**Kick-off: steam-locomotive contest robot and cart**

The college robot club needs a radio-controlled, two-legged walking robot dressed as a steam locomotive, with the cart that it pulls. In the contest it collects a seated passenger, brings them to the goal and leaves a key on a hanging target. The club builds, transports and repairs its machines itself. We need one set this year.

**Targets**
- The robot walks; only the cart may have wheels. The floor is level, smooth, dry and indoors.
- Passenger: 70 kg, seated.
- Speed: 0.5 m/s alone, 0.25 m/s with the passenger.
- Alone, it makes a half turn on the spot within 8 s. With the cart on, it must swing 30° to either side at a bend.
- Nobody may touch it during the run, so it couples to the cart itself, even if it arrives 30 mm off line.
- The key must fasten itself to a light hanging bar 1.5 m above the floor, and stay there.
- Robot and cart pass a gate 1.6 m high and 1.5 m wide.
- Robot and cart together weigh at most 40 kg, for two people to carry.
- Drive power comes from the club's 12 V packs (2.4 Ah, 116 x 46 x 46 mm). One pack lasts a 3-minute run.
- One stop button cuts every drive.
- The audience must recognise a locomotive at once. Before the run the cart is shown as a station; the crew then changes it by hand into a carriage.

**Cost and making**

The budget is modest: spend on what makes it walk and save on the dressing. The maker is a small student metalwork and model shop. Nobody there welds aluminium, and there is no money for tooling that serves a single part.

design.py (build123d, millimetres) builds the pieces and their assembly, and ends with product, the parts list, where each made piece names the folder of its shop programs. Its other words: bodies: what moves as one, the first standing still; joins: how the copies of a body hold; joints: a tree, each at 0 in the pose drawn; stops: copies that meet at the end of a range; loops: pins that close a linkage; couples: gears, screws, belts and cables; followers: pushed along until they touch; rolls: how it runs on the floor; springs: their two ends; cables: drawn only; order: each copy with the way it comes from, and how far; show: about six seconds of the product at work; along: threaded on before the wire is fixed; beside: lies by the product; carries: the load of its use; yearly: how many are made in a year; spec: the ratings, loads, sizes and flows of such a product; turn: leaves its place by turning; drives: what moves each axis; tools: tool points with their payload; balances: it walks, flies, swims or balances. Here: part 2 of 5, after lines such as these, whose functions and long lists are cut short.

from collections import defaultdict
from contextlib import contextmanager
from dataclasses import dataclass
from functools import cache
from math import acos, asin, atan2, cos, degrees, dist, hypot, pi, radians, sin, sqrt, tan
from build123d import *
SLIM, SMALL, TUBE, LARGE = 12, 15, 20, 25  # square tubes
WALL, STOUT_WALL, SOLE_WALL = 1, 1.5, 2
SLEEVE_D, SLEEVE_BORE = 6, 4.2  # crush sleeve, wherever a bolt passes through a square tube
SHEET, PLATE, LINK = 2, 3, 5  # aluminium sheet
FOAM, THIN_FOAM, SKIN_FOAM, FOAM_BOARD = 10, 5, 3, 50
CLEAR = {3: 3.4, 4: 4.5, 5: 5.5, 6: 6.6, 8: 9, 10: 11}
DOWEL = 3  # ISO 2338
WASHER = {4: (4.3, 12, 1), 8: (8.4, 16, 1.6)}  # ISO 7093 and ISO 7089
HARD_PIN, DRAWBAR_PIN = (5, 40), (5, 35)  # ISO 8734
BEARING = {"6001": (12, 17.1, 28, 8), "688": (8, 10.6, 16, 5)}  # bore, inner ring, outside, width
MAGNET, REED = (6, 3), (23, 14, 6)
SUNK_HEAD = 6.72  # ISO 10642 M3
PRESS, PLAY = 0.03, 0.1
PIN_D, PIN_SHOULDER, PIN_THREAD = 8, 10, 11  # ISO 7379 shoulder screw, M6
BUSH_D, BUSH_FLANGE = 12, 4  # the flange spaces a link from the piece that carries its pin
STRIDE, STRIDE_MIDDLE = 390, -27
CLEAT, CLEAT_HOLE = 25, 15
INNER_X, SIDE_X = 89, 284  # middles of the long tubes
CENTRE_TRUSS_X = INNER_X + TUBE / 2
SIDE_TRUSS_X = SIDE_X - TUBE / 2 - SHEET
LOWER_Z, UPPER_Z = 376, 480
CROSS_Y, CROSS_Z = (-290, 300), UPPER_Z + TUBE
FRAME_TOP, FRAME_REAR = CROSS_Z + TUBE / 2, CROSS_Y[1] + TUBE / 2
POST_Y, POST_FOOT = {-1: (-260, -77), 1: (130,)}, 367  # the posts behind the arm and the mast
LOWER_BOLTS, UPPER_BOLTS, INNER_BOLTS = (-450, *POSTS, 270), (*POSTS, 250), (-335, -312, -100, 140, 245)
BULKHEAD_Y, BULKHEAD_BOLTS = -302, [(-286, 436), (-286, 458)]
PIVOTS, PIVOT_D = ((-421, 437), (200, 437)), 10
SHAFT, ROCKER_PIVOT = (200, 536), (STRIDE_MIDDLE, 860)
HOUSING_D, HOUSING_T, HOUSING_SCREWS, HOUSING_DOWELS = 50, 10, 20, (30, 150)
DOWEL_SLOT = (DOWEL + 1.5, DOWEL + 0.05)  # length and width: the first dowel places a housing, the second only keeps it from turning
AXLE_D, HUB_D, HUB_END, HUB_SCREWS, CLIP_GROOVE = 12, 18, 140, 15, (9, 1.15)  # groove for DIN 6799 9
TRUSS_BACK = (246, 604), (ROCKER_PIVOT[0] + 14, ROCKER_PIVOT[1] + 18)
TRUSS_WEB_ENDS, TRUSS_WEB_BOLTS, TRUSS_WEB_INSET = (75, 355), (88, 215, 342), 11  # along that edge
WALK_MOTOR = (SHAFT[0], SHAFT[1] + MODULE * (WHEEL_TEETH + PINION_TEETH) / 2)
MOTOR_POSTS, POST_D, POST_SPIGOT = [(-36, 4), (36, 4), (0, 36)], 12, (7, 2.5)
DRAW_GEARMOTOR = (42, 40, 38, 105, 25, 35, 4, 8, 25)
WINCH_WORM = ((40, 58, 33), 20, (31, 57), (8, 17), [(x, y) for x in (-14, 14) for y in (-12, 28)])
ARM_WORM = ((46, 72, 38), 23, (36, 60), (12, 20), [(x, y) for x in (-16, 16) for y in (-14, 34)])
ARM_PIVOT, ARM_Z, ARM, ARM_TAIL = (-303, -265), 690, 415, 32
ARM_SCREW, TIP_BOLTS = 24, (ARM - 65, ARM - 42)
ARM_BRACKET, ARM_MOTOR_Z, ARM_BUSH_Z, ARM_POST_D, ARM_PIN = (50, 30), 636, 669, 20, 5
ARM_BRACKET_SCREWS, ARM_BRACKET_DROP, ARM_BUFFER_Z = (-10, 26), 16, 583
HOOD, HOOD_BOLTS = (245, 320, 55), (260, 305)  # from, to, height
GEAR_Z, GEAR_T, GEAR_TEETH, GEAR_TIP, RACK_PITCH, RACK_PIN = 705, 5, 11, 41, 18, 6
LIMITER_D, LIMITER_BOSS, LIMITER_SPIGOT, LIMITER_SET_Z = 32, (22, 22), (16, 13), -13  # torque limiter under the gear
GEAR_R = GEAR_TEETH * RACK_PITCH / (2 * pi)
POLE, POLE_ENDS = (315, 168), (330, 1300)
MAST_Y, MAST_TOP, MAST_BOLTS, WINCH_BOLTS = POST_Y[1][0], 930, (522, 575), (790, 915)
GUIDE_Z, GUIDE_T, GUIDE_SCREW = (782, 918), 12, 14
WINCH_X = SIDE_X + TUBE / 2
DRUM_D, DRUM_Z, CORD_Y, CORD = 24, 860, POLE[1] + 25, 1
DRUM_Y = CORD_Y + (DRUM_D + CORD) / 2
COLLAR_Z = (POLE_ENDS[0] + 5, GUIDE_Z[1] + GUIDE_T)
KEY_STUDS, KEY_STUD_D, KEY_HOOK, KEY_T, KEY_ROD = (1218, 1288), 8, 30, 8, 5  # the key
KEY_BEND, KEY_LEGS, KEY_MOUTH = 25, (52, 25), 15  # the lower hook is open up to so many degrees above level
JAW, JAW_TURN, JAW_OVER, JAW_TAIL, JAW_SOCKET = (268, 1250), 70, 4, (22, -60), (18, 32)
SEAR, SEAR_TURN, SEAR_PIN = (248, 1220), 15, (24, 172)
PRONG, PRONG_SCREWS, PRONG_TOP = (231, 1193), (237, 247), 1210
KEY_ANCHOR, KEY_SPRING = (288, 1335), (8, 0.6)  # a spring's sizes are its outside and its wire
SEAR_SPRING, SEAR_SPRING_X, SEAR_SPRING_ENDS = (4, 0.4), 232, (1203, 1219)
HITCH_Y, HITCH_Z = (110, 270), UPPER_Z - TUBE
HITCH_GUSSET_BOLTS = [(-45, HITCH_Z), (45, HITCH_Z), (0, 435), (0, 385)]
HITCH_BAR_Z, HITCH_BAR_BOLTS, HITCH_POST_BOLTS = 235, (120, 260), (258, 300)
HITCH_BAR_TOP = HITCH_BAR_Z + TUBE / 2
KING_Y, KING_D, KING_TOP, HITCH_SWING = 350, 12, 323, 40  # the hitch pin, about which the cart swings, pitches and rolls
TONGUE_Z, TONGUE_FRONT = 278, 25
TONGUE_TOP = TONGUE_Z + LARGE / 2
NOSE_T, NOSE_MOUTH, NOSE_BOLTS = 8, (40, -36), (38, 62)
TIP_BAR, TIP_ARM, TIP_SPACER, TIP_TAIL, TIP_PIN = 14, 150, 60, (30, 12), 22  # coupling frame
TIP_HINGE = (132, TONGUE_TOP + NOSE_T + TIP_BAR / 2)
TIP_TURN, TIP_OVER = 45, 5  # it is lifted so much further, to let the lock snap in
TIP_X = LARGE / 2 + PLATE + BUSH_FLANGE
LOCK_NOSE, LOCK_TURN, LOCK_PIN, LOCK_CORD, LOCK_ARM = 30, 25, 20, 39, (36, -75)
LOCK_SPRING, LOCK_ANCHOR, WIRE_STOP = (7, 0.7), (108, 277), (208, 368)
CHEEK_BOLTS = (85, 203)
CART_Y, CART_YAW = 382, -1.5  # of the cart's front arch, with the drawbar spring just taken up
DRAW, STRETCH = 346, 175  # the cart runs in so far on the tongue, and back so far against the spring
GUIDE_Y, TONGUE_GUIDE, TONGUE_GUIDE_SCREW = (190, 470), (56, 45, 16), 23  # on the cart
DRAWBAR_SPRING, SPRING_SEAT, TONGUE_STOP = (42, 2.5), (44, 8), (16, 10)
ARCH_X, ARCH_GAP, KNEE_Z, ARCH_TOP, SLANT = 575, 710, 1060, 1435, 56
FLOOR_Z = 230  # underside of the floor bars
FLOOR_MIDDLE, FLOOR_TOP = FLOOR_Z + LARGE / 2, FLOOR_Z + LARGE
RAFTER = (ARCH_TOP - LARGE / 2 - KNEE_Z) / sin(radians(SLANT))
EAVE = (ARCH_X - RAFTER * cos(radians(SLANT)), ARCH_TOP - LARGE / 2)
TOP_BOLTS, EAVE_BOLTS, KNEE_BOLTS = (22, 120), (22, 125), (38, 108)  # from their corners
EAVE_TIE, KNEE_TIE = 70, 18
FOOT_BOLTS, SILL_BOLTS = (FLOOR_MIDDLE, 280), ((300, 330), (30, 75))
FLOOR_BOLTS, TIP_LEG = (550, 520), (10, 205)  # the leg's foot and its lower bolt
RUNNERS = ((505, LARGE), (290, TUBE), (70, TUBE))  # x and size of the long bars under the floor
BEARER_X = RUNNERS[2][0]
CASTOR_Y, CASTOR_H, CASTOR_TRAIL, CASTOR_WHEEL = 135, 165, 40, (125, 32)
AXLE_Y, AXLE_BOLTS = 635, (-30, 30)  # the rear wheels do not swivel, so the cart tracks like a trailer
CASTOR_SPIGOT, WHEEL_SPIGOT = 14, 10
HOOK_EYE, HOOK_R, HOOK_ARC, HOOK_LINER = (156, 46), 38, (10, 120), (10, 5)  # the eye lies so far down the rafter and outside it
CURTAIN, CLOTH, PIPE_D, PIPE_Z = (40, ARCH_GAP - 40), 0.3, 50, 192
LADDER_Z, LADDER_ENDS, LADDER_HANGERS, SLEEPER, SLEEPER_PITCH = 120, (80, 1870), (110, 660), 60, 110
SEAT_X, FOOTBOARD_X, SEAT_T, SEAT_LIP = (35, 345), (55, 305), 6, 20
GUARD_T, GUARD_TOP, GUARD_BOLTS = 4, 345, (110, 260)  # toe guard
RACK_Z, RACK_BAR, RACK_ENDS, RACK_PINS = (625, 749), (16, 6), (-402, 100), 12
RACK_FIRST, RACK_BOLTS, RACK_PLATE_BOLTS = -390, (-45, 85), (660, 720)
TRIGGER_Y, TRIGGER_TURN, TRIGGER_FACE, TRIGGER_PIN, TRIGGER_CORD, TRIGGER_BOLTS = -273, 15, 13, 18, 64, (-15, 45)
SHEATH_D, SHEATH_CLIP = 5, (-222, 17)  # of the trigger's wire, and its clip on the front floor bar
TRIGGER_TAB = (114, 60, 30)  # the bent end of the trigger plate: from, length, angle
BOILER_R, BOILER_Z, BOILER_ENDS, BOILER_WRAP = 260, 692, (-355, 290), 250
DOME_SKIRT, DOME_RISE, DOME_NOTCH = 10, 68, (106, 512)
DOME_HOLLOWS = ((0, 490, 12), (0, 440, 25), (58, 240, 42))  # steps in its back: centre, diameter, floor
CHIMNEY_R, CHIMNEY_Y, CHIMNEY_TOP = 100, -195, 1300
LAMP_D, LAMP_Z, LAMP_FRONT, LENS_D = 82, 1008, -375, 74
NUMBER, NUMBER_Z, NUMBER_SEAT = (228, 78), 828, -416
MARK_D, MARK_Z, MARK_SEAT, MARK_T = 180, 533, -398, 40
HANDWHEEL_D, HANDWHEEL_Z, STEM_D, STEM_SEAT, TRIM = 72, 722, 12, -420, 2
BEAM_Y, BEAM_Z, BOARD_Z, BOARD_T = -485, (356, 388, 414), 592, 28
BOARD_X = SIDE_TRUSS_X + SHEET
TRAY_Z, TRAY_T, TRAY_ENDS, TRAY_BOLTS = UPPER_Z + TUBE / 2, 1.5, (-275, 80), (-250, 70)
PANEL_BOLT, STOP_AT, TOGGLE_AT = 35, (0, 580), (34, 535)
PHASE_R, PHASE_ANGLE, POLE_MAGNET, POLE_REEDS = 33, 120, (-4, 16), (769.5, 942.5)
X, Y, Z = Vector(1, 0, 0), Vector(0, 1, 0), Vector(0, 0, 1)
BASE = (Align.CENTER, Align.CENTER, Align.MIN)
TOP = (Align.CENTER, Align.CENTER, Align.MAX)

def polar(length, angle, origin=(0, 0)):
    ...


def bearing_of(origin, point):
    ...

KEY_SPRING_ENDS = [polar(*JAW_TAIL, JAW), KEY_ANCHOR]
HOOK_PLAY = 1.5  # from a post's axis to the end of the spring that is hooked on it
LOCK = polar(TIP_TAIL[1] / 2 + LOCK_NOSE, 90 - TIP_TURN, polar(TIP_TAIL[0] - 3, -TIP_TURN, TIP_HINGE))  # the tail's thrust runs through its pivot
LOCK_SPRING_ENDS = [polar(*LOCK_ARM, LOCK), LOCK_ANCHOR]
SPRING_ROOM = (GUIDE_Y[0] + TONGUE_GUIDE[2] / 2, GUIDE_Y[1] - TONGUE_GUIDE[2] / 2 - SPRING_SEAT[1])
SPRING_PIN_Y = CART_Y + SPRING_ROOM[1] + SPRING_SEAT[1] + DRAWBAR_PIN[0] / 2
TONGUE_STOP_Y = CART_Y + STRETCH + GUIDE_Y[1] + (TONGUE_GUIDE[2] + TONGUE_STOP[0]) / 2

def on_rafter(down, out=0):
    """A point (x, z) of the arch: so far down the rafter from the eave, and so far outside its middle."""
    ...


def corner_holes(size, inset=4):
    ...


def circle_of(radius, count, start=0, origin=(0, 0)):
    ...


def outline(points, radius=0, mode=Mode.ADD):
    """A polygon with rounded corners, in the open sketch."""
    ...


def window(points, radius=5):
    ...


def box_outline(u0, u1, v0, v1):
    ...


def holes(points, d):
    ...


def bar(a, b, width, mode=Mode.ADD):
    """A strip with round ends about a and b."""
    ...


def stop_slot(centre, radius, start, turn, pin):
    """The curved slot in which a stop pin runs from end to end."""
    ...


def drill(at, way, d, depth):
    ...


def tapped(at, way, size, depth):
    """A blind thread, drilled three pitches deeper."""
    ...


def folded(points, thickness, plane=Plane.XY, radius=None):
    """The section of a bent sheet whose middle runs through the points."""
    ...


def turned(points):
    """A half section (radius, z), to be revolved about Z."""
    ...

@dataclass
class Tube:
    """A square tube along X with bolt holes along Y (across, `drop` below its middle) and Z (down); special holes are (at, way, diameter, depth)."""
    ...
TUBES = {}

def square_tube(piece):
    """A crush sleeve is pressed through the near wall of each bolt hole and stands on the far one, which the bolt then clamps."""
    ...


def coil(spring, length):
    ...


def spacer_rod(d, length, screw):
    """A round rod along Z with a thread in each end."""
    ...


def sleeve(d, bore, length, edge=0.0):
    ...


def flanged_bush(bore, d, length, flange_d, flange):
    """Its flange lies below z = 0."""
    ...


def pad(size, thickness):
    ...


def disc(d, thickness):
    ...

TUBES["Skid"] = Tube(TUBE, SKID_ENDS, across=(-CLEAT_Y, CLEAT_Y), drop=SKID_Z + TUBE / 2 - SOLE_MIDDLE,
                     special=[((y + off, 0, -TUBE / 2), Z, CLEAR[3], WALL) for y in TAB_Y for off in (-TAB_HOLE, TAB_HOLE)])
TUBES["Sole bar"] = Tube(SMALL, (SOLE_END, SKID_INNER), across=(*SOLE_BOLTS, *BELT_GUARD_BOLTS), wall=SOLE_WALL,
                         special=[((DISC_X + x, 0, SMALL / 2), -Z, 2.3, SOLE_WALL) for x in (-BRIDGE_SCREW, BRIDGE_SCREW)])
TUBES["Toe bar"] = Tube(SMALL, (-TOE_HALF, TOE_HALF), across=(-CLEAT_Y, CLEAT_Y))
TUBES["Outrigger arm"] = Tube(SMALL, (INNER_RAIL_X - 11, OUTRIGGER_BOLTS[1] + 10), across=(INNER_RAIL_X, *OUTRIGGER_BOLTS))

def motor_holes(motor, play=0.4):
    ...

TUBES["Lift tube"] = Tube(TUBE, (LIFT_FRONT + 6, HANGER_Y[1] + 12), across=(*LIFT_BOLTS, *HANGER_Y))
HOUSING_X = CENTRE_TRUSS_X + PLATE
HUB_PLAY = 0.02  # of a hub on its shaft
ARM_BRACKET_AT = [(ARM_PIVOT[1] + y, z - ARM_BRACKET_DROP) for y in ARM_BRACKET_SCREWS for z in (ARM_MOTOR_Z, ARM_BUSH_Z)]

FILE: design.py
ARM_STAY_BOLT = ARM_MOTOR_Z - ARM_BRACKET_DROP
DOWEL_AT = [polar(HOUSING_SCREWS, angle, SHAFT) for angle in HOUSING_DOWELS]
TRUSS_WEB_AT = [polar(TRUSS_WEB_INSET, bearing_of(*TRUSS_BACK) + 90, polar(along, bearing_of(*TRUSS_BACK), TRUSS_BACK[0])) for along in TRUSS_WEB_BOLTS]


TUBES["Lower tube"] = Tube(TUBE, (BEAM_Y, FRAME_REAR - TUBE), across=(*LOWER_BOLTS, STRIDE_MIDDLE))


def make_lower_tube():
    return square_tube("Lower tube")


TUBES["Upper tube"] = Tube(TUBE, (CROSS_Y[0] - 12, FRAME_REAR), across=UPPER_BOLTS, down=CROSS_Y)


def make_upper_tube():
    return square_tube("Upper tube")


TUBES["Inner tube"] = Tube(TUBE, (INNER_BOLTS[0] - 12, FRAME_REAR), across=INNER_BOLTS, down=(*CROSS_Y, *HITCH_Y, *TRAY_BOLTS))


def make_inner_tube():
    return square_tube("Inner tube")


def cross_tube(across):
    return Tube(TUBE, (-SIDE_X - TUBE / 2, SIDE_X + TUBE / 2), across, down=(-SIDE_X, -INNER_X, INNER_X, SIDE_X))


TUBES["Front cross tube"], TUBES["Rear cross tube"] = cross_tube(()), cross_tube((-PANEL_BOLT, PANEL_BOLT))


def make_front_cross_tube():
    return square_tube("Front cross tube")


def make_rear_cross_tube():
    return square_tube("Rear cross tube")


TUBES["Truss post"] = Tube(SMALL, (POST_FOOT, MAST_BOLTS[1] + 10), across=(LOWER_Z, UPPER_Z, *MAST_BOLTS))
TUBES["Arm stay"] = Tube(SMALL, (POST_FOOT, ARM_STAY_BOLT + 10), across=(LOWER_Z, UPPER_Z, ARM_STAY_BOLT), wall=STOUT_WALL)


def make_truss_post():
    """Stands inside the left side truss, from the lower tube up, and takes the moment of the mast."""
    return square_tube("Truss post")


def make_arm_stay():
    """Two stand inside the right side truss, and take the torque of the arm's motor as a couple."""
    return square_tube("Arm stay")


def make_side_truss():
    """Carries the outer ends of the pivot rods, the running board, and the arm or the mast."""
    low, front, rear, stay = LOWER_Z - TUBE / 2, CROSS_Y[0] + 11, FRAME_REAR - TUBE - 1, POST_Y[-1][1]
    with BuildPart() as truss:
        with BuildSketch():
            outline([(-470, low), (rear, low), (rear, BOARD_Z), (stay + 10, BOARD_Z), (stay + 10, ARM_STAY_BOLT + 10), (stay - 10, ARM_STAY_BOLT + 10), (stay - 10, BOARD_Z),
                     (-205, BOARD_Z), (-225, ARM_BUSH_Z - 4), (-288, ARM_BUSH_Z - 4), (-288, BOARD_Z), (front, 560),
                     (front, TRAY_Z - 1), (front - 22, TRAY_Z - 1), (front - 22, 515), (front - 30, 515), (-432, 449), (-470, 395)], 3)
            window([(-425, 392), (-302, 392), (-302, 468), (-318, 490), (-402, 446), (-402, 420)])
            for a, b in ((-250, -85), (-69, 104)):
                window([(a, 388), (b - 20, 388), (a, 462)])
                window([(a + 20, 471), (b, 396), (b, 471)])
            window([(120, 388), (272, 388), (272, 471), (232, 471), (214, 418), (186, 418), (168, 471), (120, 471)])
            for a, b in ((-245, -85), (-69, 116), (144, 274)):
                window(box_outline(a, b, 490, BOARD_Z - 18), 8)
            holes([(y, LOWER_Z) for y in TUBES["Lower tube"].across] + [(y, UPPER_Z) for y in UPPER_BOLTS], CLEAR[4])
            holes(BULKHEAD_BOLTS + ARM_BRACKET_AT + [(y, ARM_STAY_BOLT) for y in POST_Y[-1]] + [(MAST_Y, z) for z in MAST_BOLTS], CLEAR[4])
            holes(PIVOTS, CLEAR[5])
        extrude(amount=SHEET)
    return truss.part


def make_centre_truss():
    """Carries the main shaft, the motor, the rockers' axle and the inner ends of the pivot rods."""
    (y, z), top, rear = ROCKER_PIVOT, TRAY_Z - 1, FRAME_REAR - TUBE - 1
    with BuildPart() as truss:
        with BuildSketch():
            outline([(-448, 408), (-400, 420), (-272, 426), (-255, 468), (150, 468), (186, 423), (260, 419), (rear, 468), (rear, top), (246, 545), *TRUSS_BACK,
                     (y - 14, z + 18), (-165, top), (-345, top), (-428, 452)], 5)
            window([(-395, 436), (-302, 440), (-302, 466), (-350, 470)], 4)
            window([(-140, 494), (134, 494), (-82, 650)], 8)
            window([(-75, 666), (152, 502), (152, 612), (184, 634), (y + 6, z - 20)], 8)
            window([(218, 432), (254, 430), (274, 464), (218, 464)])
            window([(178, 572), (222, 572), (222, 604), (200, 612), (178, 604)])
            holes([(at, UPPER_Z) for at in INNER_BOLTS] + BULKHEAD_BOLTS + TRUSS_WEB_AT, CLEAR[4])
            holes(circle_of(HOUSING_SCREWS, 3, 90, SHAFT), CLEAR[4])
            holes(DOWEL_AT[:1], DOWEL + HUB_PLAY)
            with Locations(DOWEL_AT[1]):
                SlotOverall(*DOWEL_SLOT, mode=Mode.SUBTRACT)
            holes([(WALK_MOTOR[0] + u, WALK_MOTOR[1] + v) for u, v in MOTOR_POSTS], POST_SPIGOT[0])
            holes([SHAFT], BEARING["6001"][2] - 4)
            holes([ROCKER_PIVOT], AXLE_D + 0.05)
            holes(PIVOTS, CLEAR[5])
        extrude(amount=PLATE)
    return truss.part


def make_truss_web():
    """Joins the backs of the two centre trusses, which the rods' pull would buckle sideways. Its length runs along Z."""
    half, (low, high), middle = CENTRE_TRUSS_X - WALL / 2, TRUSS_WEB_ENDS, sum(TRUSS_WEB_ENDS) / 2
    with BuildPart() as web:
        extrude(folded([(-half, -19), (-half, -WALL), (half, -WALL), (half, -19)], WALL, Plane.XY.offset(low)), amount=high - low)
        with BuildSketch(Plane.XZ):
            for hand, a, b in ((1, low + 12, middle - 6), (-1, middle + 6, high - 12)):
                outline([(-86 * hand, a), (74 * hand, a), (-86 * hand, b - 8)], 5)
                outline([(86 * hand, b), (-74 * hand, b), (86 * hand, a + 8)], 5)
        extrude(amount=2 * WALL, mode=Mode.SUBTRACT)
        for along in TRUSS_WEB_BOLTS:
            drill((-CENTRE_TRUSS_X, -TRUSS_WEB_INSET, along), X, CLEAR[4], 2 * CENTRE_TRUSS_X)
    return web.part


def make_bulkhead():
    half, y = (SIDE_TRUSS_X - HOUSING_X - SHEET) / 2, BULKHEAD_Y + SHEET / 2
    with BuildPart() as bulkhead:
        extrude(folded([(-half, y + 23), (-half, y), (half, y), (half, y + 23)], SHEET, Plane.XY.offset(424)), amount=64)
        with BuildSketch(Plane.XZ):
            for side in (-1, 1):
                outline([(side * 8, 476), (side * 8, 446), (side * 62, 476)], 3)
                outline([(side * 18, 435), (side * 68, 435), (side * 68, 463)], 3)
        extrude(amount=-BULKHEAD_Y, mode=Mode.SUBTRACT)
        for at in BULKHEAD_BOLTS:
            drill((-half - SHEET, *at), X, CLEAR[4], 2 * (half + SHEET))
    return bulkhead.part


def make_beam_stay():
    with BuildPart() as stay:
        with BuildSketch():
            outline([(BEAM_Y, 368), (-345, 468), (-303, 470), (-303, 489), (-350, 489), (BEAM_Y, 400)], 2)
            holes([(y, UPPER_Z) for y in INNER_BOLTS[:2]], CLEAR[4])
        extrude(amount=PLATE)
    return stay.part


TUBES["Hitch tube"] = Tube(TUBE, (-CENTRE_TRUSS_X, CENTRE_TRUSS_X), across=[x for x, _ in HITCH_GUSSET_BOLTS[:2]], down=(-INNER_X, INNER_X))


def make_hitch_tube():
    return square_tube("Hitch tube")


TUBES["Hitch post"] = Tube(TUBE, (HITCH_BAR_TOP, HITCH_Z - TUBE / 2), across=HITCH_POST_BOLTS, down=[z for _, z in HITCH_GUSSET_BOLTS[2:]])


def make_hitch_post():
    return square_tube("Hitch post")


def make_hitch_gusset():
    half = [(TUBE / 2, 376), (54, HITCH_Z - TUBE / 2), (54, HITCH_Z + TUBE / 2)]
    return gusset(half + [(-x, z) for x, z in half[::-1]], HITCH_GUSSET_BOLTS)


HITCH_PLATE_AT = [(y, z) for y in HITCH_Y for z in HITCH_POST_BOLTS] + [(y, HITCH_BAR_Z) for y in HITCH_BAR_BOLTS]
HITCH_BAR_END, KING_FOOT = KING_Y + 14, HITCH_BAR_TOP - TUBE + STOUT_WALL
TUBES["Hitch bar"] = Tube(TUBE, (HITCH_Y[0] - TUBE / 2, HITCH_BAR_END), across=HITCH_BAR_BOLTS, wall=STOUT_WALL,
                          special=[((KING_Y, 0, TUBE / 2), -Z, KING_D, STOUT_WALL), ((KING_Y, 0, -TUBE / 2), Z, 6.2, STOUT_WALL)])


def make_hitch_bar():
    return square_tube("Hitch bar")


def make_hitch_plate():
    """The pair ties the hitch bar to the two posts."""
    front, rear, low, high = HITCH_Y[0] - TUBE / 2, HITCH_Y[1] + TUBE / 2, HITCH_BAR_TOP - TUBE, HITCH_POST_BOLTS[1] + 10
    with BuildPart() as plate:
        with BuildSketch():
            half = [(0, low), (0, high), (TUBE, high), (55, HITCH_BAR_TOP)]
            outline([(front + y, z) for y, z in half] + [(rear - y, z) for y, z in half[::-1]], 3)
            holes(HITCH_PLATE_AT, CLEAR[4])
        extrude(amount=STOUT_WALL)
    return plate.part


def make_hitch_pin():
    """Stands on the hitch bar's lower wall. The tongue's fork and the coupling rod only lean on it, and slide along it as the robot bobs."""
    r, length = (KING_D - 0.04) / 2, KING_TOP - KING_FOOT
    with BuildPart() as king:
        revolve(turned([(0, 0), (r - 0.5, 0), (r, 0.5), (r, length - 1), (r - 1, length), (0, length)]), Axis.Z)
        tapped((0, 0, 0), Z, 6, 13)
        drill((0, 0, length), -Z, 8, 60)
    return king.part


# ================================================================ coupling arm
def arm_bracket(rear, top_holes, bolts):
    """A length of 50 x 30 x 3 angle, drawn about the arm's pivot with its shelf on z = 0."""
    back, front = -BOARD_X - ARM_PIVOT[0], -20
    with BuildPart() as bracket:
        with BuildSketch(Plane.XZ.offset(-front)):
            outline([(back, PLATE), (back - ARM_BRACKET[0], PLATE), (back - ARM_BRACKET[0], 0), (back - PLATE, 0), (back - PLATE, PLATE - ARM_BRACKET[1]), (back, PLATE - ARM_BRACKET[1])])
        extrude(amount=front - rear)
        for at, d in top_holes:
            drill((*at, 0), Z, d, PLATE)
        for y in bolts:
            drill((back, y, -ARM_BRACKET_DROP), -X, CLEAR[4], PLATE)
    return bracket.part


def make_arm_motor_bracket():
    stays = [y - ARM_PIVOT[1] for y in POST_Y[-1]]
    top_holes = [((0, 0), ARM_WORM[3][0] + 4), *((at, CLEAR[4]) for at in ARM_WORM[4]), *(((0, y), 25) for y in range(62, 180, 36))]
    return arm_bracket(stays[1] + 10, top_holes, (*ARM_BRACKET_SCREWS, *stays))


def make_arm_bush_bracket():
    return arm_bracket(ARM_BRACKET_SCREWS[1] + 10, [((0, 0), ARM_POST_D + 4)], ARM_BRACKET_SCREWS)


def make_arm_bush():
    return flanged_bush(ARM_POST_D + 0.08, ARM_POST_D + 4 + 2 * PRESS, 10, ARM_POST_D + 10, 2)


ARM_POST = (ARM_MOTOR_Z + PLATE + 4, ARM_BUSH_Z + PLATE + 2, ARM_Z - TUBE / 2)  # foot, shoulder and top
ARM_PIN_Z = ARM_POST[0] + 6


def make_arm_post():
    foot, shoulder, top = ARM_POST
    r = ARM_POST_D / 2
    with BuildPart() as post:
        revolve(turned([(0, 0), (r - 0.5, 0), (r, 0.5), (r, shoulder - foot), (ARM_SCREW + 6, shoulder - foot), (ARM_SCREW + 6, top - foot), (0, top - foot)]), Axis.Z)
        drill((0, 0, 0), Z, ARM_WORM[3][0] + HUB_PLAY, 24)
        drill((-r, 0, ARM_PIN_Z - foot), X, ARM_PIN - 0.02, 2 * r)
        for y in (-ARM_SCREW, ARM_SCREW):
            drill((0, y, top - foot), -Z, 4, top - shoulder)
    return post.part


TUBES["Arm"] = Tube(TUBE, (-ARM_TAIL, ARM - 30), across=HOOD_BOLTS, down=(-ARM_SCREW, ARM_SCREW, *TIP_BOLTS), wall=STOUT_WALL)


def make_arm():
    return square_tube("Arm")


def make_arm_tip_plate():
    with BuildPart() as plate:
        with BuildSketch():
            Circle(24)
            bar((0, TIP_BOLTS[0] - ARM), (0, 0), TUBE)
            motor_holes(DRAW_GEARMOTOR)
            holes([(0, y - ARM) for y in TIP_BOLTS], CLEAR[4])
        extrude(amount=PLATE)
    return plate.part


def make_arm_hood():
    """Shields the plug of the draw-in motor."""
    x = (TUBE + STOUT_WALL) / 2
    with BuildPart() as hood:
        extrude(folded([(-x, -TUBE / 2), (-x, HOOD[2]), (x, HOOD[2]), (x, -TUBE / 2)], STOUT_WALL, Plane.XZ.offset(-HOOD[0]), 6), amount=HOOD[0] - HOOD[1])
        with BuildSketch(Plane.YZ):
            outline(box_outline(HOOD[0] + 14, HOOD[1] - 14, 12, 36), 3)
        extrude(amount=TUBE, both=True, mode=Mode.SUBTRACT)
        for y in HOOD_BOLTS:
            drill((-TUBE, y, 0), X, CLEAR[4], 2 * TUBE)
    return hood.part


ARM_BUFFER_T = -BOARD_X - ARM_PIVOT[0] - DRAW_GEARMOTOR[2] / 2


def make_arm_buffer():
    """The draw motor parks against it, before the gear can reach the boiler."""
    return pad((24, 14), ARM_BUFFER_T)


def make_draw_gear():
    """Involute teeth that roll on the cart's row of pins; they are nearly pointed, so that none lands on a pin."""
    half_gap = lambda r: degrees(sqrt(max(r * r - GEAR_R**2, 0)) / GEAR_R - acos(min(GEAR_R / r, 1)) + (RACK_PIN / 2 + 0.6) / GEAR_R)
    with BuildPart() as gear:
        with BuildSketch():
            with BuildLine():
                for k in range(GEAR_TEETH):
                    gap, step = 360 * k / GEAR_TEETH, 360 / GEAR_TEETH
                    ThreePointArc(polar(GEAR_R, gap - half_gap(GEAR_R)), polar(GEAR_R - RACK_PIN / 2 - 0.6, gap), polar(GEAR_R, gap + half_gap(GEAR_R)))
                    for flank in (-1, 1):
                        ThreePointArc(*(polar(r, gap + flank * half_gap(r)) for r in (GEAR_R, (GEAR_R + GEAR_TIP) / 2, GEAR_TIP)))
                    ThreePointArc(polar(GEAR_TIP, gap + half_gap(GEAR_TIP)), polar(GEAR_TIP, gap + step / 2), polar(GEAR_TIP, gap + step - half_gap(GEAR_TIP)))
            make_face()
            holes([(0, 0)], LIMITER_SPIGOT[0] + PLAY)
        extrude(amount=GEAR_T, dir=Z)
    return gear.part


# ================================================================ key pole
GUIDE_SCREWS = [(POLE[1] + y, z + GUIDE_T / 2) for y in (-GUIDE_SCREW, GUIDE_SCREW) for z in GUIDE_Z]
WINCH_SCREWS = [(DRUM_Y + u, DRUM_Z - v) for u, v in WINCH_WORM[4]]
DRUM_X = WINCH_X + PLATE + 2.5


TUBES["Mast"] = Tube(TUBE, (TRAY_Z, MAST_TOP), across=(*MAST_BOLTS, *WINCH_BOLTS))


def make_mast():
    return square_tube("Mast")


def make_winch_plate():
    low, high = POLE_REEDS[0] - REED[0] / 2, POLE_REEDS[1] + REED[0] / 2
    with BuildPart() as plate:
        with BuildSketch():
            outline([(MAST_Y - 10, WINCH_BOLTS[0] - 10), (POLE[1], low), (DRUM_Y - 8, low), (DRUM_Y + 22, 822), (DRUM_Y + 22, 882), (DRUM_Y - 8, high), (POLE[1], high), (MAST_Y - 10, MAST_TOP)], 4)
            window(box_outline(MAST_Y + 8, POLE[1] + 10, 806, 902), 8)
            holes([(MAST_Y, z) for z in WINCH_BOLTS] + GUIDE_SCREWS + WINCH_SCREWS, CLEAR[4])
            holes([(DRUM_Y, DRUM_Z)], 12)
        extrude(amount=PLATE)
    return plate.part


def tube_way(size, play):
    """The square hole in which a tube slides, with its corners relieved."""
    Rectangle(size + play, size + play, mode=Mode.SUBTRACT)
    holes(corner_holes((size + play, size + play), 1.2), 4.4)


def make_pole_guide():
    back = WINCH_X + PLATE - POLE[0]
    with BuildPart() as guide:
        with BuildSketch():
            outline(box_outline(back, 14, -20, 20), 2)
            tube_way(SMALL, 0.4)
        extrude(amount=GUIDE_T)
        for y in (-GUIDE_SCREW, GUIDE_SCREW):
            tapped((back, y, GUIDE_T / 2), X, 4, 11)
    return guide.part


def make_pole_collar():
    """Ends the pole's travel and carries a magnet for the end switch; the lower one also takes the cord."""
    with BuildPart() as collar:
        with BuildSketch():
            outline([(-11, -16), (11, -16), (11, 14), (4, 31), (-4, 31), (-11, 14)], 3)
            tube_way(SMALL, 0.3)
            holes([(0, CORD_Y - POLE[1])], 2 * CORD)
        extrude(amount=GUIDE_T)
        drill((0, -16, GUIDE_T / 2), Y, 4, 16)
        drill((*POLE_MAGNET, GUIDE_T), -Z, MAGNET[0] - 0.1, GUIDE_T)
    return collar.part


TUBES["Pole"] = Tube(SMALL, POLE_ENDS, across=KEY_STUDS, special=[((z + GUIDE_T / 2, -SMALL / 2, 0), Y, 4.1, SMALL) for z in COLLAR_Z])


def make_pole():
    """The set screw of each collar enters a hole in its wall."""
    return square_tube("Pole")


def make_drum():
    spool, r = POLE[0] - DRUM_X, DRUM_D / 2
    with BuildPart() as drum:
        revolve(turned([(0, 0), (r + 4, 0), (r + 4, spool - 6), (r, spool - 6), (r, spool + 6), (r + 4, spool + 6), (r + 4, spool + 8), (0, spool + 8)]), Axis.Z)
        drill((0, 0, 0), Z, WINCH_WORM[3][0] + HUB_PLAY, spool + 8)
        drill((r + 4, 0, 4.5), -X, 4, r + 4)
        drill((0, r + 2, spool + 8), -Z, 1.5 * CORD, 2)  # the cord is knotted behind this hole
    return drum.part


# ================================================================ key
def make_key_plate():
    """Hangs on the pole's upper stud and leans on the lower one; once the jaw holds the target, it swings off the lower stud, and the sinking pole slips out of its hook."""
    edge, low = POLE[0] + 10, (POLE[0], KEY_STUDS[0])
    with BuildPart() as plate:
        with BuildSketch():
            outline([(edge, POLE_ENDS[1]), (KEY_ANCHOR[0] + 8, POLE_ENDS[1]), (KEY_ANCHOR[0] + 5, KEY_ANCHOR[1] + 6), (KEY_ANCHOR[0] - 7, KEY_ANCHOR[1] + 6), (266, 1274), (212, 1232), (212, 1184),
                     (262, 1184), (edge, 1196)], 4)
            window([(260, 1192), (304, 1200), (304, 1244), (286, 1222), (260, 1222)], 3)
            window([(276, 1268), (298, 1264), (302, 1292), (284, 1300)], 3)
            for z in KEY_STUDS:
                bar((POLE[0], z), polar(40, KEY_HOOK - 90, (POLE[0], z)), KEY_STUD_D + 0.1, Mode.SUBTRACT)
            bar(low, polar(40, KEY_MOUTH, low), KEY_STUD_D + 0.1, Mode.SUBTRACT)
            window([low, polar(40, KEY_HOOK - 90, low), polar(40, KEY_MOUTH, low)], 0)
            holes([JAW, SEAR], 6.1)
            holes([KEY_ANCHOR], 3)
            holes([(x, PRONG[1]) for x in PRONG_SCREWS], CLEAR[3])
            stop_slot(JAW, JAW_TAIL[0], JAW_TAIL[1] - JAW_OVER, JAW_TURN + JAW_OVER, 3)
            stop_slot(SEAR, SEAR_PIN[0], SEAR_PIN[1], SEAR_TURN, 3)
        extrude(amount=PLATE)
    return plate.part


KEY_STUD_NECK = PLATE + 0.3


def make_key_stud():
    return flanged_bush(SLEEVE_BORE, KEY_STUD_D, KEY_STUD_NECK, 14, SHEET)

def make_key_hub():
    """The sear stands under its tooth until the target presses the paddle."""
    with BuildPart() as hub:
        with BuildSketch():
            Circle(16)
            outline(box_outline(-6, 6, 0, JAW_SOCKET[1]), 1)
            outline([(-10, -4), (-22, -4), (-22, 1), (-10, 10)])
            bar((0, 0), polar(*JAW_TAIL), 10)
            holes([(0, 0)], PIN_D + PLAY)
            holes([polar(*JAW_TAIL)], 3)
        extrude(amount=KEY_T)
        drill((0, JAW_SOCKET[1], KEY_T / 2), -Y, KEY_ROD + PLAY, JAW_SOCKET[1] - JAW_SOCKET[0] + 1)
    return hub.part


def make_key_sear():
    nose = JAW[1] - 4 - SEAR[1]
    with BuildPart() as sear:
        with BuildSketch():
            Circle(8)
            outline([(-5, 0), (3, 0), (2.5, nose), (-4, nose)])
            bar((0, 0), polar(SEAR_PIN[0], SEAR_PIN[1]), 9)
            bar(polar(SEAR_PIN[0], SEAR_PIN[1]), (-64, 14), 9)
            holes([(0, 0)], PIN_D + PLAY)
            holes([polar(*SEAR_PIN)], 3)
        extrude(amount=KEY_T)
        drill((SEAR_SPRING_X - SEAR[0], SEAR_SPRING_ENDS[1] - SEAR[1], KEY_T / 2), -Y, SEAR_SPRING[0] + 1.2, 5)
    return sear.part


def make_key_rod():
    """Both the jaw and the fixed prong."""
    with BuildPart() as rod:
        with BuildLine():
            FilletPolyline((0, 0), (KEY_LEGS[0] + KEY_BEND, 0), (KEY_LEGS[0] + KEY_BEND, KEY_LEGS[1] + KEY_BEND), radius=KEY_BEND)
        with BuildSketch(Plane.YZ):
            Circle(KEY_ROD / 2)
        sweep()
    return rod.part


def make_prong_block():
    with BuildPart() as block:
        with BuildSketch():
            outline(box_outline(-14, PRONG_SCREWS[1] - PRONG[0] + 6, -7, PRONG_TOP - PRONG[1]), 2)
            holes([(x - PRONG[0], 0) for x in PRONG_SCREWS], CLEAR[3])
        extrude(amount=10)
        drill((-14, 0, 5), X, KEY_ROD + PLAY, 15)
        drill((SEAR_SPRING_X - PRONG[0], PRONG_TOP - PRONG[1], 10 - WASHER[8][2] - KEY_T / 2), -Y, SEAR_SPRING[0] + 0.5, PRONG_TOP - SEAR_SPRING_ENDS[0])
    return block.part


def make_key_spring():
    """Light, so that the acrylic jaw stands the blow on its stop."""
    return coil(KEY_SPRING, dist(*KEY_SPRING_ENDS) - 2 * HOOK_PLAY)


def make_sear_spring():
    return coil(SEAR_SPRING, SEAR_SPRING_ENDS[1] - SEAR_SPRING_ENDS[0])


# ================================================================ cart
KNEE_MITRE, EAVE_MITRE = (90 - SLANT) / 2, SLANT / 2
TOP_BOLT_AT = [(EAVE[0] - x, EAVE[1]) for x in TOP_BOLTS]
EAVE_BOLT_AT = [on_rafter(down) for down in EAVE_BOLTS]
KNEE_BOLT_AT = [on_rafter(RAFTER - up) for up in KNEE_BOLTS] + [(ARCH_X, KNEE_Z - down) for down in KNEE_BOLTS]
FOOT_BOLT_AT = [(ARCH_X, z) for z in FOOT_BOLTS] + [(x, FLOOR_MIDDLE) for x in FLOOR_BOLTS]
SILL_Z = FLOOR_Z - LARGE / 2
SILL_BOLT_AT = [(0, z) for z in SILL_BOLTS[0]] + [(y, SILL_Z) for y in SILL_BOLTS[1]]
CART_ENDS = (-LARGE / 2, ARCH_GAP + LARGE / 2)


def upright(extra):
    across = (*SILL_BOLTS[0], KNEE_Z - KNEE_TIE, *extra)
    return Tube(LARGE, (FLOOR_Z, KNEE_Z), across, down=(*FOOT_BOLTS, *(KNEE_Z - z for z in KNEE_BOLTS)), mitres=(0, KNEE_MITRE))


def both_sides(places):
    return [side * x for x in places for side in (-1, 1)]


TUBES["Upright"], TUBES["Rack upright"] = upright(()), upright(RACK_PLATE_BOLTS)


def make_upright():
    return square_tube("Upright")


def make_rack_upright():
    return square_tube("Rack upright")


TUBES["Rafter"] = Tube(LARGE, (0, RAFTER), across=(EAVE_TIE,), down=(*EAVE_BOLTS, *(RAFTER - x for x in KNEE_BOLTS)), mitres=(EAVE_MITRE, KNEE_MITRE))


def make_rafter():
    return square_tube("Rafter")


TUBES["Arch top"] = Tube(LARGE, (-EAVE[0], EAVE[0]), down=both_sides(x for x, _ in TOP_BOLT_AT), mitres=(EAVE_MITRE, EAVE_MITRE))


def make_arch_top():
    return square_tube("Arch top")


def floor_bar(wall, across=(), special=()):
    return Tube(LARGE, (LARGE / 2 - ARCH_X, ARCH_X - LARGE / 2), (*both_sides(FLOOR_BOLTS), *across), down=both_sides(x for x, _ in RUNNERS), wall=wall, special=special)


TUBES["Floor bar"] = floor_bar(STOUT_WALL, GUARD_BOLTS, [((SHEATH_CLIP[0], 0, LARGE / 2), -Z, 2.3, STOUT_WALL)])
TUBES["Rear floor bar"] = floor_bar(SOLE_WALL)


def make_floor_bar():
    return square_tube("Floor bar")


def make_rear_floor_bar():
    """Takes four fifths of the seated rider."""
    return square_tube("Rear floor bar")


TUBES["Sill"] = Tube(LARGE, CART_ENDS, across=(*SILL_BOLTS[1], *(ARCH_GAP - y for y in SILL_BOLTS[1])), special=[
    hole for y, bolt_hole, spigot in ((CASTOR_Y, 10.2, CASTOR_SPIGOT), *((AXLE_Y + y, 6.2, WHEEL_SPIGOT) for y in AXLE_BOLTS))
    for hole in (((y, 0, LARGE / 2), -Z, bolt_hole, WALL), ((y, 0, -LARGE / 2), Z, spigot + PLAY, WALL))])


def make_sill():
    return square_tube("Sill")


TUBES["Outer runner"] = Tube(LARGE, CART_ENDS, down=(0, ARCH_GAP))


def make_outer_runner():
    return square_tube("Outer runner")


TUBES["Runner"] = Tube(TUBE, CART_ENDS, down=(0, *GUIDE_Y, ARCH_GAP))


def make_runner():
    return square_tube("Runner")


TUBES["Bearer"] = Tube(TUBE, CART_ENDS, across=LADDER_HANGERS, down=(0, *GUIDE_Y, ARCH_GAP))


def make_bearer():
    return square_tube("Bearer")


SEAT_BOLTS = (BEARER_X, RUNNERS[1][0])
TUBES["Seat bearer"] = Tube(LARGE, (-BEARER_X - TUBE / 2, FOOTBOARD_X[1]), down=(-BEARER_X, -TONGUE_GUIDE_SCREW, TONGUE_GUIDE_SCREW, *SEAT_BOLTS))


def make_seat_bearer():
    """Lies across three long bars, and carries a guide of the tongue and an edge of the seat or the footboard."""
    return square_tube("Seat bearer")


def deck_board(sides, front, rear, bolts):
    """The outline and the bolt holes of seat or footboard, in the open sketch."""
    outline(box_outline(*sides, front, rear), 10)
    holes([(x, y) for x in SEAT_BOLTS for y in bolts], CLEAR[4])


def make_seat():
    """The rider holds on by its slot."""
    middle, grip = (GUIDE_Y[1] + ARCH_GAP) / 2, SEAT_X[1] - 32
    with BuildPart() as seat:
        with BuildSketch():
            deck_board(SEAT_X, GUIDE_Y[1] - SEAT_LIP, CART_ENDS[1], (GUIDE_Y[1], ARCH_GAP))
            bar((grip, middle - 40), (grip, middle + 40), 24, Mode.SUBTRACT)
        extrude(amount=SEAT_T)
    return seat.part


def make_footboard():
    with BuildPart() as board:
        with BuildSketch():
            deck_board(FOOTBOARD_X, CART_ENDS[0], GUIDE_Y[0] + LARGE / 2, (0, GUIDE_Y[0]))
        extrude(amount=SEAT_T)
    return board.part


def make_toe_guard():
    """Stands between the rider's feet and the robot's left leg."""
    with BuildPart() as guard:
        with BuildSketch():
            outline(box_outline(*FOOTBOARD_X, FLOOR_Z, GUARD_TOP), 10)
            holes([(x, FLOOR_MIDDLE) for x in GUARD_BOLTS], CLEAR[4])
        extrude(amount=GUARD_T)
    return guard.part


def gusset(points, bolts, thickness=STOUT_WALL, opening=None):
    with BuildPart() as plate:
        with BuildSketch():
            outline(points, 3)
            holes(bolts, CLEAR[4])
            if opening:
                window(opening, 4)
        extrude(amount=thickness)
    return plate.part


def make_eave_gusset():
    h, end = LARGE / 2, EAVE[0] - TOP_BOLTS[1] - 12
    return gusset([(end, ARCH_TOP), (end, ARCH_TOP - LARGE), on_rafter(EAVE_BOLTS[1] + 12, -h), on_rafter(EAVE_BOLTS[1] + 12, h), on_rafter(-h * tan(radians(EAVE_MITRE)), h)],
                  TOP_BOLT_AT + EAVE_BOLT_AT, WALL)


def make_knee_strap():
    h, length = 11, KNEE_BOLTS[1] + 12
    rise = h * tan(radians(KNEE_MITRE))
    return gusset([(ARCH_X + h, KNEE_Z - length), (ARCH_X + h, KNEE_Z + rise), on_rafter(RAFTER - length, h), on_rafter(RAFTER - length, -h), (ARCH_X - h, KNEE_Z - rise),
                   (ARCH_X - h, KNEE_Z - length)], KNEE_BOLT_AT, WALL)


def make_foot_gusset():
    outer, inner, (leg, end), low = ARCH_X + LARGE / 2, ARCH_X - LARGE / 2, FLOOR_BOLTS, TIP_LEG[1] - 9
    return gusset([(outer, FLOOR_Z), (outer, 292), (inner, 292), (end - 10, FLOOR_TOP), (end - 10, FLOOR_Z), (leg - 9, low), (leg + 9, low), (leg + 9, FLOOR_Z)],
                  FOOT_BOLT_AT + [(leg, TIP_LEG[1])])


TUBES["Tip leg"] = Tube(SMALL, (TIP_LEG[0], FLOOR_TOP), down=(TIP_LEG[1], FLOOR_MIDDLE))


def make_tip_leg():
    """Keeps the cart from tipping when the rider climbs in."""
    return square_tube("Tip leg")


def make_sill_gusset():
    """One on each face of sill and upright, so that a castor's side load is a push and a pull in their planes; the notch clears the floor bar."""
    low, rear, top, notch = SILL_Z - LARGE / 2, SILL_BOLTS[1][1] + 10, SILL_BOLTS[0][1] + 10, LARGE / 2 + 0.5
    return gusset([(notch, low), (rear, low), (rear, FLOOR_Z), (12, top), (-12, top), (-12, FLOOR_TOP + 8), (notch, FLOOR_TOP + 1)], SILL_BOLT_AT,
                  opening=[(30, FLOOR_Z + 2), (64, FLOOR_Z + 2), (20, 300), (20, FLOOR_TOP + 14)])


def on_hook_eye(angle):
    return on_rafter(*polar(HOOK_R, angle, HOOK_EYE))


def make_curtain_hook():
    """Holds the rolled curtain while the cart stands for a station."""
    shank = [on_rafter(*at) for at in ((135, 113), (52, 64), (8, 24), (8, -11), (138, -11), (138, 9), (42, 9), (42, 30), (68, 40))]
    tip = on_rafter(202, 58)
    with BuildPart() as hook:
        with BuildSketch():
            with BuildLine():
                Polyline(*shank, on_hook_eye(HOOK_ARC[1]))
                ThreePointArc(*map(on_hook_eye, (HOOK_ARC[1], sum(HOOK_ARC) / 2, HOOK_ARC[0])))
                Line(on_hook_eye(HOOK_ARC[0]), tip)
                ThreePointArc(tip, on_rafter(183, 106), shank[0])
            make_face()
            fillet(vertices().filter_by(lambda corner: corner.X < tip[0] - 50), 3)
            holes(EAVE_BOLT_AT, CLEAR[4])
        extrude(amount=STOUT_WALL, dir=Z)
    return hook.part


def make_hook_liner():
    """Keeps the hook's edge off the cloth."""
    with BuildPart() as liner:
        with BuildSketch():
            SlotArc(Edge.make_three_point_arc(*map(on_hook_eye, (HOOK_ARC[0], sum(HOOK_ARC) / 2, HOOK_ARC[1]))), HOOK_LINER[0])
        extrude(amount=HOOK_LINER[1], dir=Z)
    return liner.part


TUBES["Arch tie"] = Tube(SLIM, CART_ENDS, down=(0, ARCH_GAP))


def make_arch_tie():
    return square_tube("Arch tie")


CLOTH_OUT = LARGE / 2 + SLIM + CLOTH / 2
PIPE_X = ARCH_X + CLOTH_OUT + (PIPE_D + CLOTH) / 2


def make_curtain():
    """The carriage's side: it hangs from the top tie, over the knee tie, to its weight pipe."""
    x, r = ARCH_X + CLOTH_OUT, (PIPE_D + CLOTH) / 2
    with BuildPart() as curtain:
        with BuildSketch(Plane.XZ.offset(-CURTAIN[0])):
            with BuildLine():
                FilletPolyline(on_rafter(EAVE_TIE - SLIM / 2, CLOTH_OUT), (x, KNEE_Z + CLOTH_OUT * tan(radians(KNEE_MITRE))), (x, PIPE_Z), radius=20)
                CenterArc((PIPE_X, PIPE_Z), r, 180, 320)
            trace(line_width=CLOTH)
        extrude(amount=CURTAIN[0] - CURTAIN[1])
    return curtain.part


def make_curtain_pipe():
    return sleeve(PIPE_D, PIPE_D - 2, CURTAIN[1] - CURTAIN[0] + 6)


def sill_spacer(d, spigot, bore):
    """Its spigot reaches up to the sill's top wall, so that the nut clamps solid metal."""
    shoulder = SILL_Z - LARGE / 2 - CASTOR_H
    top = shoulder + LARGE - WALL
    with BuildPart() as spacer:
        revolve(turned([(bore / 2, 0), (d / 2, 0), (d / 2, shoulder), (spigot / 2, shoulder), (spigot / 2, top), (bore / 2, top)]), Axis.Z)
    return spacer.part


def make_castor_spacer():
    return sill_spacer(TUBE, CASTOR_SPIGOT, 10.2)


def make_wheel_spacer():
    return sill_spacer(14, WHEEL_SPIGOT, 6.2)


def make_ladder_rail():
    """An angle along Z, drilled at both ends to suit either side."""
    length = LADDER_ENDS[1] - LADDER_ENDS[0]
    with BuildPart() as angle:
        with BuildSketch():
            outline([(0, 0), (TUBE, 0), (TUBE, WALL), (WALL, WALL), (WALL, TUBE), (0, TUBE)])  # its section
        extrude(amount=length / 2, both=True)
        for z in both_sides(sum(LADDER_ENDS) / 2 - y for y in LADDER_HANGERS):
            drill((0, TUBE / 2, z), X, CLEAR[4], WALL)
    return angle.part


def make_ladder_hanger():
    with BuildPart() as hanger:
        with BuildSketch():
            ends = (0, LADDER_Z), (0, FLOOR_Z - TUBE / 2)
            bar(*ends, 20)
            holes(ends, CLEAR[4])
        extrude(amount=SHEET)
    return hanger.part


def make_sleeper():
    with BuildPart() as sleeper:
        Box(2 * BEARER_X, SLEEPER, SKIN_FOAM, align=BASE)
    return sleeper.part


RACK_PIN_Y = [RACK_FIRST + k * RACK_PITCH for k in range(RACK_PINS)]


def rack_bar(threads, sunk):
    with BuildPart() as piece:
        with BuildSketch():
            outline(box_outline(-RACK_BAR[0] / 2, RACK_BAR[0] / 2, *RACK_ENDS))
            holes([(0, y) for y in RACK_PIN_Y], CLEAR[3])
            for y, size in threads:
                holes([(0, y)], size)
        extrude(amount=RACK_BAR[1])
        if sunk:
            with Locations(*(Plane((0, y, 0), z_dir=-Z) for y in RACK_PIN_Y)):
                CounterSinkHole(CLEAR[3] / 2, SUNK_HEAD / 2, counter_sink_angle=90)
        for y in RACK_BOLTS:
            drill((-RACK_BAR[0] / 2, y, RACK_BAR[1] / 2), X, CLEAR[3], RACK_BAR[0])
    return piece.part


def make_upper_rack_bar():
    return rack_bar([], sunk=False)


def make_lower_rack_bar():
    return rack_bar([(TRIGGER_Y, 6), (TRIGGER_Y + TRIGGER_PIN, 4)], sunk=True)


def make_rack_pin():
    return spacer_rod(RACK_PIN, RACK_Z[1] - RACK_Z[0] - RACK_BAR[1], 3)


def make_rack_plate():
    with BuildPart() as plate:
        with BuildSketch():
            outline(box_outline(RACK_BOLTS[0] - 12, RACK_BOLTS[1] + 12, RACK_Z[0] - 6, RACK_Z[1] + RACK_BAR[1] + 6), 3)
            window(box_outline(22, 76, RACK_Z[0] + 20, RACK_Z[1] - 14), 8)
            holes([(0, z) for z in RACK_PLATE_BOLTS], CLEAR[4])
            holes([(y, z + RACK_BAR[1] / 2) for y in RACK_BOLTS for z in RACK_Z], CLEAR[3])
        extrude(amount=SHEET)
    return plate.part


TRIGGER_SCREW_Y = STOUT_WALL - TRIGGER_FACE + CLEAT_HOLE


def make_trigger_lever():
    """The arm's motor pushes its inner end back; the outer end pulls the cord of the lock."""
    with BuildPart() as lever:
        with BuildSketch():
            bar((-TRIGGER_CORD, 0), (TRIGGER_BOLTS[1], 0), 20)
            outline([(-20, 0), (20, 0), (14, TRIGGER_PIN + 7), (-8, TRIGGER_PIN + 7)], 4)
            holes([(0, 0)], BUSH_D)
            holes([(x, TRIGGER_SCREW_Y) for x in TRIGGER_BOLTS], 4)
            holes([(-TRIGGER_CORD, 0)], 4.5)
            stop_slot((0, 0), TRIGGER_PIN, 90 - TRIGGER_TURN, TRIGGER_TURN, 4)
        extrude(amount=LINK)
    return lever.part


def make_trigger_plate():
    y, (bend, tab, angle), start, low = STOUT_WALL / 2 - TRIGGER_FACE, TRIGGER_TAB, TRIGGER_BOLTS[0] - 9, -105
    with BuildPart() as plate:
        extrude(folded([(start, y), (bend, y), polar(tab, angle, (bend, y))], STOUT_WALL, Plane.XY.offset(low)), amount=-low)
        with BuildSketch(Plane.XZ):
            outline([(start, 0), (68, 0), (68, -55), (bend + 2 * tab, -55), (bend + 2 * tab, low), (36, low), (36, -34), (start, -34)], 5)
            holes([(x, -CLEAT_HOLE) for x in TRIGGER_BOLTS], CLEAR[4])
        extrude(amount=tab, both=True, mode=Mode.INTERSECT)
    return plate.part


# ================================================================ tongue and coupling
TUBES["Tongue"] = Tube(LARGE, (TONGUE_FRONT, TONGUE_STOP_Y + 10), across=(*CHEEK_BOLTS, TONGUE_STOP_Y), down=NOSE_BOLTS,
                       special=[((SPRING_PIN_Y, -LARGE / 2, 0), Y, DRAWBAR_PIN[0] - 0.1, LARGE)])


def make_tongue():
    """The cart slides on it in two guides; its cross pin pulls the cart through the drawbar spring."""
    return square_tube("Tongue")


def make_tongue_nose():
    """A fork that finds the hitch pin from 40 aside, at any height of the robot's bob."""
    (wide, front), slot, rear = NOSE_MOUTH, KING_D / 2 + 0.3, NOSE_BOLTS[1] + 8
    half = [(slot, slot), (slot, -9), (wide, front), (wide + 4, front + 6), (TIP_X + LINK + 2, 6), (LARGE / 2, TONGUE_FRONT), (LARGE / 2, rear)]
    with BuildPart() as nose:
        with BuildSketch():
            outline(half + [(-x, y) for x, y in half[::-1]], 3.2)
            holes([(0, y) for y in NOSE_BOLTS], CLEAR[4])
        extrude(amount=NOSE_T)
    return nose.part


def make_tongue_guide():
    """Its notches let the tongue's cross pin through."""
    (width, height, thickness), foot = TONGUE_GUIDE, FLOOR_TOP - TONGUE_Z
    with BuildPart() as guide:
        with BuildSketch():
            outline(box_outline(-width / 2, width / 2, foot, foot + height), 1)
            tube_way(LARGE, 0.4)
            SlotOverall(DRAWBAR_PIN[1] + 5, DRAWBAR_PIN[0] + 2, mode=Mode.SUBTRACT)
        extrude(amount=thickness / 2, both=True)
        for x in (-TONGUE_GUIDE_SCREW, TONGUE_GUIDE_SCREW):
            tapped((x, foot, 0), Y, 4, 12)
    return guide.part


def make_spring_seat():
    with BuildPart() as seat:
        with BuildSketch():
            Circle(SPRING_SEAT[0] / 2)
            tube_way(LARGE, 0.4)
        extrude(amount=SPRING_SEAT[1])
    return seat.part


def make_drawbar_spring():
    """25 N fitted and 0.3 N a millimetre: the robot stops at each step, and the cart rolls on."""
    return coil(DRAWBAR_SPRING, SPRING_ROOM[1] - SPRING_ROOM[0])


def make_tongue_stop():
    """A pair on the tongue's tail meets the rear guide before the spring goes solid."""
    return sleeve(TONGUE_STOP[0], CLEAR[4], TONGUE_STOP[1])


def make_coupling_cheek():
    """Its rear edge meets the front guide when the cart is drawn in."""
    low, front, rear = TONGUE_TOP - LARGE + 3, CHEEK_BOLTS[0] - 8, CART_Y - DRAW + GUIDE_Y[0] - TONGUE_GUIDE[2] / 2
    with BuildPart() as cheek:
        with BuildSketch():
            outline([(front, low), (rear, low), (rear, WIRE_STOP[1] + 8), (WIRE_STOP[0] - 8, WIRE_STOP[1] + 8), (192, 330), (116, 330), (102, 314), (front, 288)], 3)
            window([(118, low + 8), (194, low + 8), (194, 300), (146, 300), (138, 294), (118, 294)], 4)
            holes([(y, TONGUE_Z) for y in CHEEK_BOLTS] + [WIRE_STOP], CLEAR[4])
            holes([TIP_HINGE, LOCK], 6.1)
            holes([LOCK_ANCHOR], 3)
            stop_slot(TIP_HINGE, TIP_PIN, 180 - TIP_TURN - TIP_OVER, TIP_TURN + 2 * TIP_OVER, 4)
            stop_slot(LOCK, LOCK_PIN, 0, LOCK_TURN, 4)
        extrude(amount=PLATE)
    return cheek.part


def make_coupling_bar():
    """The pair lies on the tongue's fork, with its front rod ahead of the hitch pin; the pull runs level through its hinge."""
    with BuildPart() as piece:
        with BuildSketch():
            Circle(10)
            bar((0, 0), (TIP_ARM, 0), TIP_BAR)
            outline(box_outline(-TIP_TAIL[0], 0, -TIP_TAIL[1] / 2, TIP_TAIL[1] / 2), 1)
            holes([(0, 0)], BUSH_D)
            holes([(TIP_PIN, 0)], 4)
            holes([(TIP_SPACER, 0), (TIP_ARM, 0)], CLEAR[5])
        extrude(amount=LINK)
    return piece.part


def make_coupling_rod():
    return spacer_rod(PIVOT_D, 2 * TIP_X, 5)


def make_frame_lock():
    """Props the tail of the lifted coupling frame, which pushes it aside on the way up."""
    on_nose = lambda out, along: polar(out, -TIP_TURN, polar(along, 270 - TIP_TURN))
    tip = [polar(LOCK_NOSE - PLAY, 270 - TIP_TURN + turn) for turn in (-6, 0, 8)]
    with BuildPart() as lock:
        with BuildSketch():
            Circle(10)
            outline([on_nose(-5, 7), on_nose(2, 18), on_nose(-3, 27), *tip, on_nose(10, 18), on_nose(8, 4)])
            bar((0, 0), (LOCK_CORD, 0), 10)
            bar((0, 0), polar(*LOCK_ARM), 9)
            holes([(0, 0)], BUSH_D)
            holes([(LOCK_PIN, 0)], 4)
            holes([polar(*LOCK_ARM)], 3)
            holes([(LOCK_CORD, 0)], 4.5)
        extrude(amount=LINK)
    return lock.part


def make_lock_spring():
    """5 N fitted: it sets the lock, and through the wire holds the trigger with 1.8 N at the plate's tip."""
    return coil(LOCK_SPRING, dist(*LOCK_SPRING_ENDS) - 2 * HOOK_PLAY)


# ================================================================ shell: foam under black film
DOME_BASE = BOILER_ENDS[0] - DOME_SKIRT


def make_boiler():
    """Open underneath, where the rockers swing."""
    with BuildPart() as boiler:
        with BuildSketch(Plane.XZ.offset(-BOILER_ENDS[0])):
            with BuildLine():
                CenterArc((0, 0), BOILER_R - SKIN_FOAM / 2, 90 - BOILER_WRAP / 2, BOILER_WRAP)  # its wall and the opening
            trace(line_width=SKIN_FOAM)
        extrude(amount=BOILER_ENDS[0] - BOILER_ENDS[1])
    return boiler.part


def make_dome():
    """Drawn about the boiler's axis with its face up: z = 0 is where the skirt ends and the curve starts."""
    with BuildPart() as dome:
        with BuildSketch(Plane.XZ):
            with BuildLine():
                EllipticalCenterArc((0, 0), BOILER_R, DOME_RISE, 0, arc_size=90)
                Polyline((0, DOME_RISE), (0, -DOME_SKIRT), (BOILER_R, -DOME_SKIRT), (BOILER_R, 0))
            make_face()
        revolve(axis=Axis.Z)
        with BuildSketch(Plane.XY.offset(DOME_BASE - NUMBER_SEAT)):
            with Locations((0, NUMBER_Z - BOILER_Z)):
                RectangleRounded(NUMBER[0] + 1, NUMBER[1] + 1, 3.5)
        with BuildSketch(Plane.XY.offset(DOME_BASE - MARK_SEAT)):
            with Locations((0, MARK_Z - BOILER_Z)):
                Circle(MARK_D / 2 - 1.5)
        with BuildSketch(Plane.XY.offset(DOME_BASE - STEM_SEAT)):
            with Locations((0, HANDWHEEL_Z - BOILER_Z)):
                Circle(STEM_D / 2 + 0.1)
        extrude(amount=DOME_RISE, mode=Mode.SUBTRACT)
        with BuildSketch():
            outline(box_outline(-DOME_NOTCH[0], DOME_NOTCH[0], -BOILER_R - 20, DOME_NOTCH[1] - BOILER_Z), 12)
        extrude(amount=DOME_RISE, both=True, mode=Mode.SUBTRACT)
        for y, d, top in DOME_HOLLOWS:
            drill((0, y, -DOME_SKIRT), Z, d, top + DOME_SKIRT)
    return dome.part


def make_boiler_former():
    with BuildPart() as former:
        with BuildSketch():
            Circle(BOILER_R - SKIN_FOAM)
            holes([(0, 0)], 2 * BOILER_R - 90)
            window(box_outline(-BOILER_R, BOILER_R, -BOILER_R, FRAME_TOP - BOILER_Z), 0)
        extrude(amount=FOAM)
    return former.part


def saddle(angle):
    """Height of the chimney's lower edge above the boiler's axis."""
    return sqrt(BOILER_R**2 - ((CHIMNEY_R - SKIN_FOAM / 2) * cos(radians(angle))) ** 2)


CHIMNEY_SEAM = 0.2  # half of the glued seam at the back, degrees


def make_chimney():
    angles = [90 + CHIMNEY_SEAM / 2 + k * (360 - CHIMNEY_SEAM) / 36 for k in range(37)]
    edges = [Edge.make_spline([(*polar(r, a), saddle(a)) for a in angles]) for r in (CHIMNEY_R - 2 * SKIN_FOAM, CHIMNEY_R + SKIN_FOAM)]
    with BuildPart() as chimney:
        with BuildSketch(Plane.XY.offset(CHIMNEY_TOP - BOILER_Z)):
            with BuildLine():
                CenterArc((0, 0), CHIMNEY_R - SKIN_FOAM / 2, 90 + CHIMNEY_SEAM, 360 - 2 * CHIMNEY_SEAM)
            trace(line_width=SKIN_FOAM)
        extrude(amount=CHIMNEY_TOP - BOILER_Z - saddle(0) + 5, dir=-Z)
        add(Solid.extrude(Face.make_surface_from_curves(*edges), -40 * Z), mode=Mode.SUBTRACT)
    return chimney.part


def make_chimney_cap():
    return disc(2 * (CHIMNEY_R - SKIN_FOAM) - 0.2, SKIN_FOAM)


def make_lamp():
    """Drawn with its face on z = 0; its back fits the chimney."""
    reach = CHIMNEY_Y - LAMP_FRONT
    with BuildPart() as lamp:
        Cylinder(LAMP_D / 2, reach - CHIMNEY_R + 10, align=TOP)
        drill((0, 0, 0), -Z, LENS_D + 0.2, PLATE + 2)
        with Locations((0, 0, -reach)):
            Cylinder(CHIMNEY_R, LAMP_D + 2, rotation=(90, 0, 0), mode=Mode.SUBTRACT)
    return lamp.part


def make_lamp_lens():
    return disc(LENS_D, PLATE)


def make_number_plate():
    with BuildPart() as plate:
        with BuildSketch():
            RectangleRounded(*NUMBER, 3)
        extrude(amount=8)
    return plate.part


def make_number_frame():
    with BuildPart() as frame:
        with BuildSketch():
            RectangleRounded(*NUMBER, 3)
            Rectangle(NUMBER[0] - 14, NUMBER[1] - 14, mode=Mode.SUBTRACT)
        extrude(amount=TRIM)
    return frame.part


def make_head_mark_boss():
    return sleeve(MARK_D - 4, MARK_D - 44, MARK_T)


def make_head_mark():
    return disc(MARK_D, SHEET)


def make_head_mark_rim():
    return sleeve(MARK_D, MARK_D - 14, TRIM)
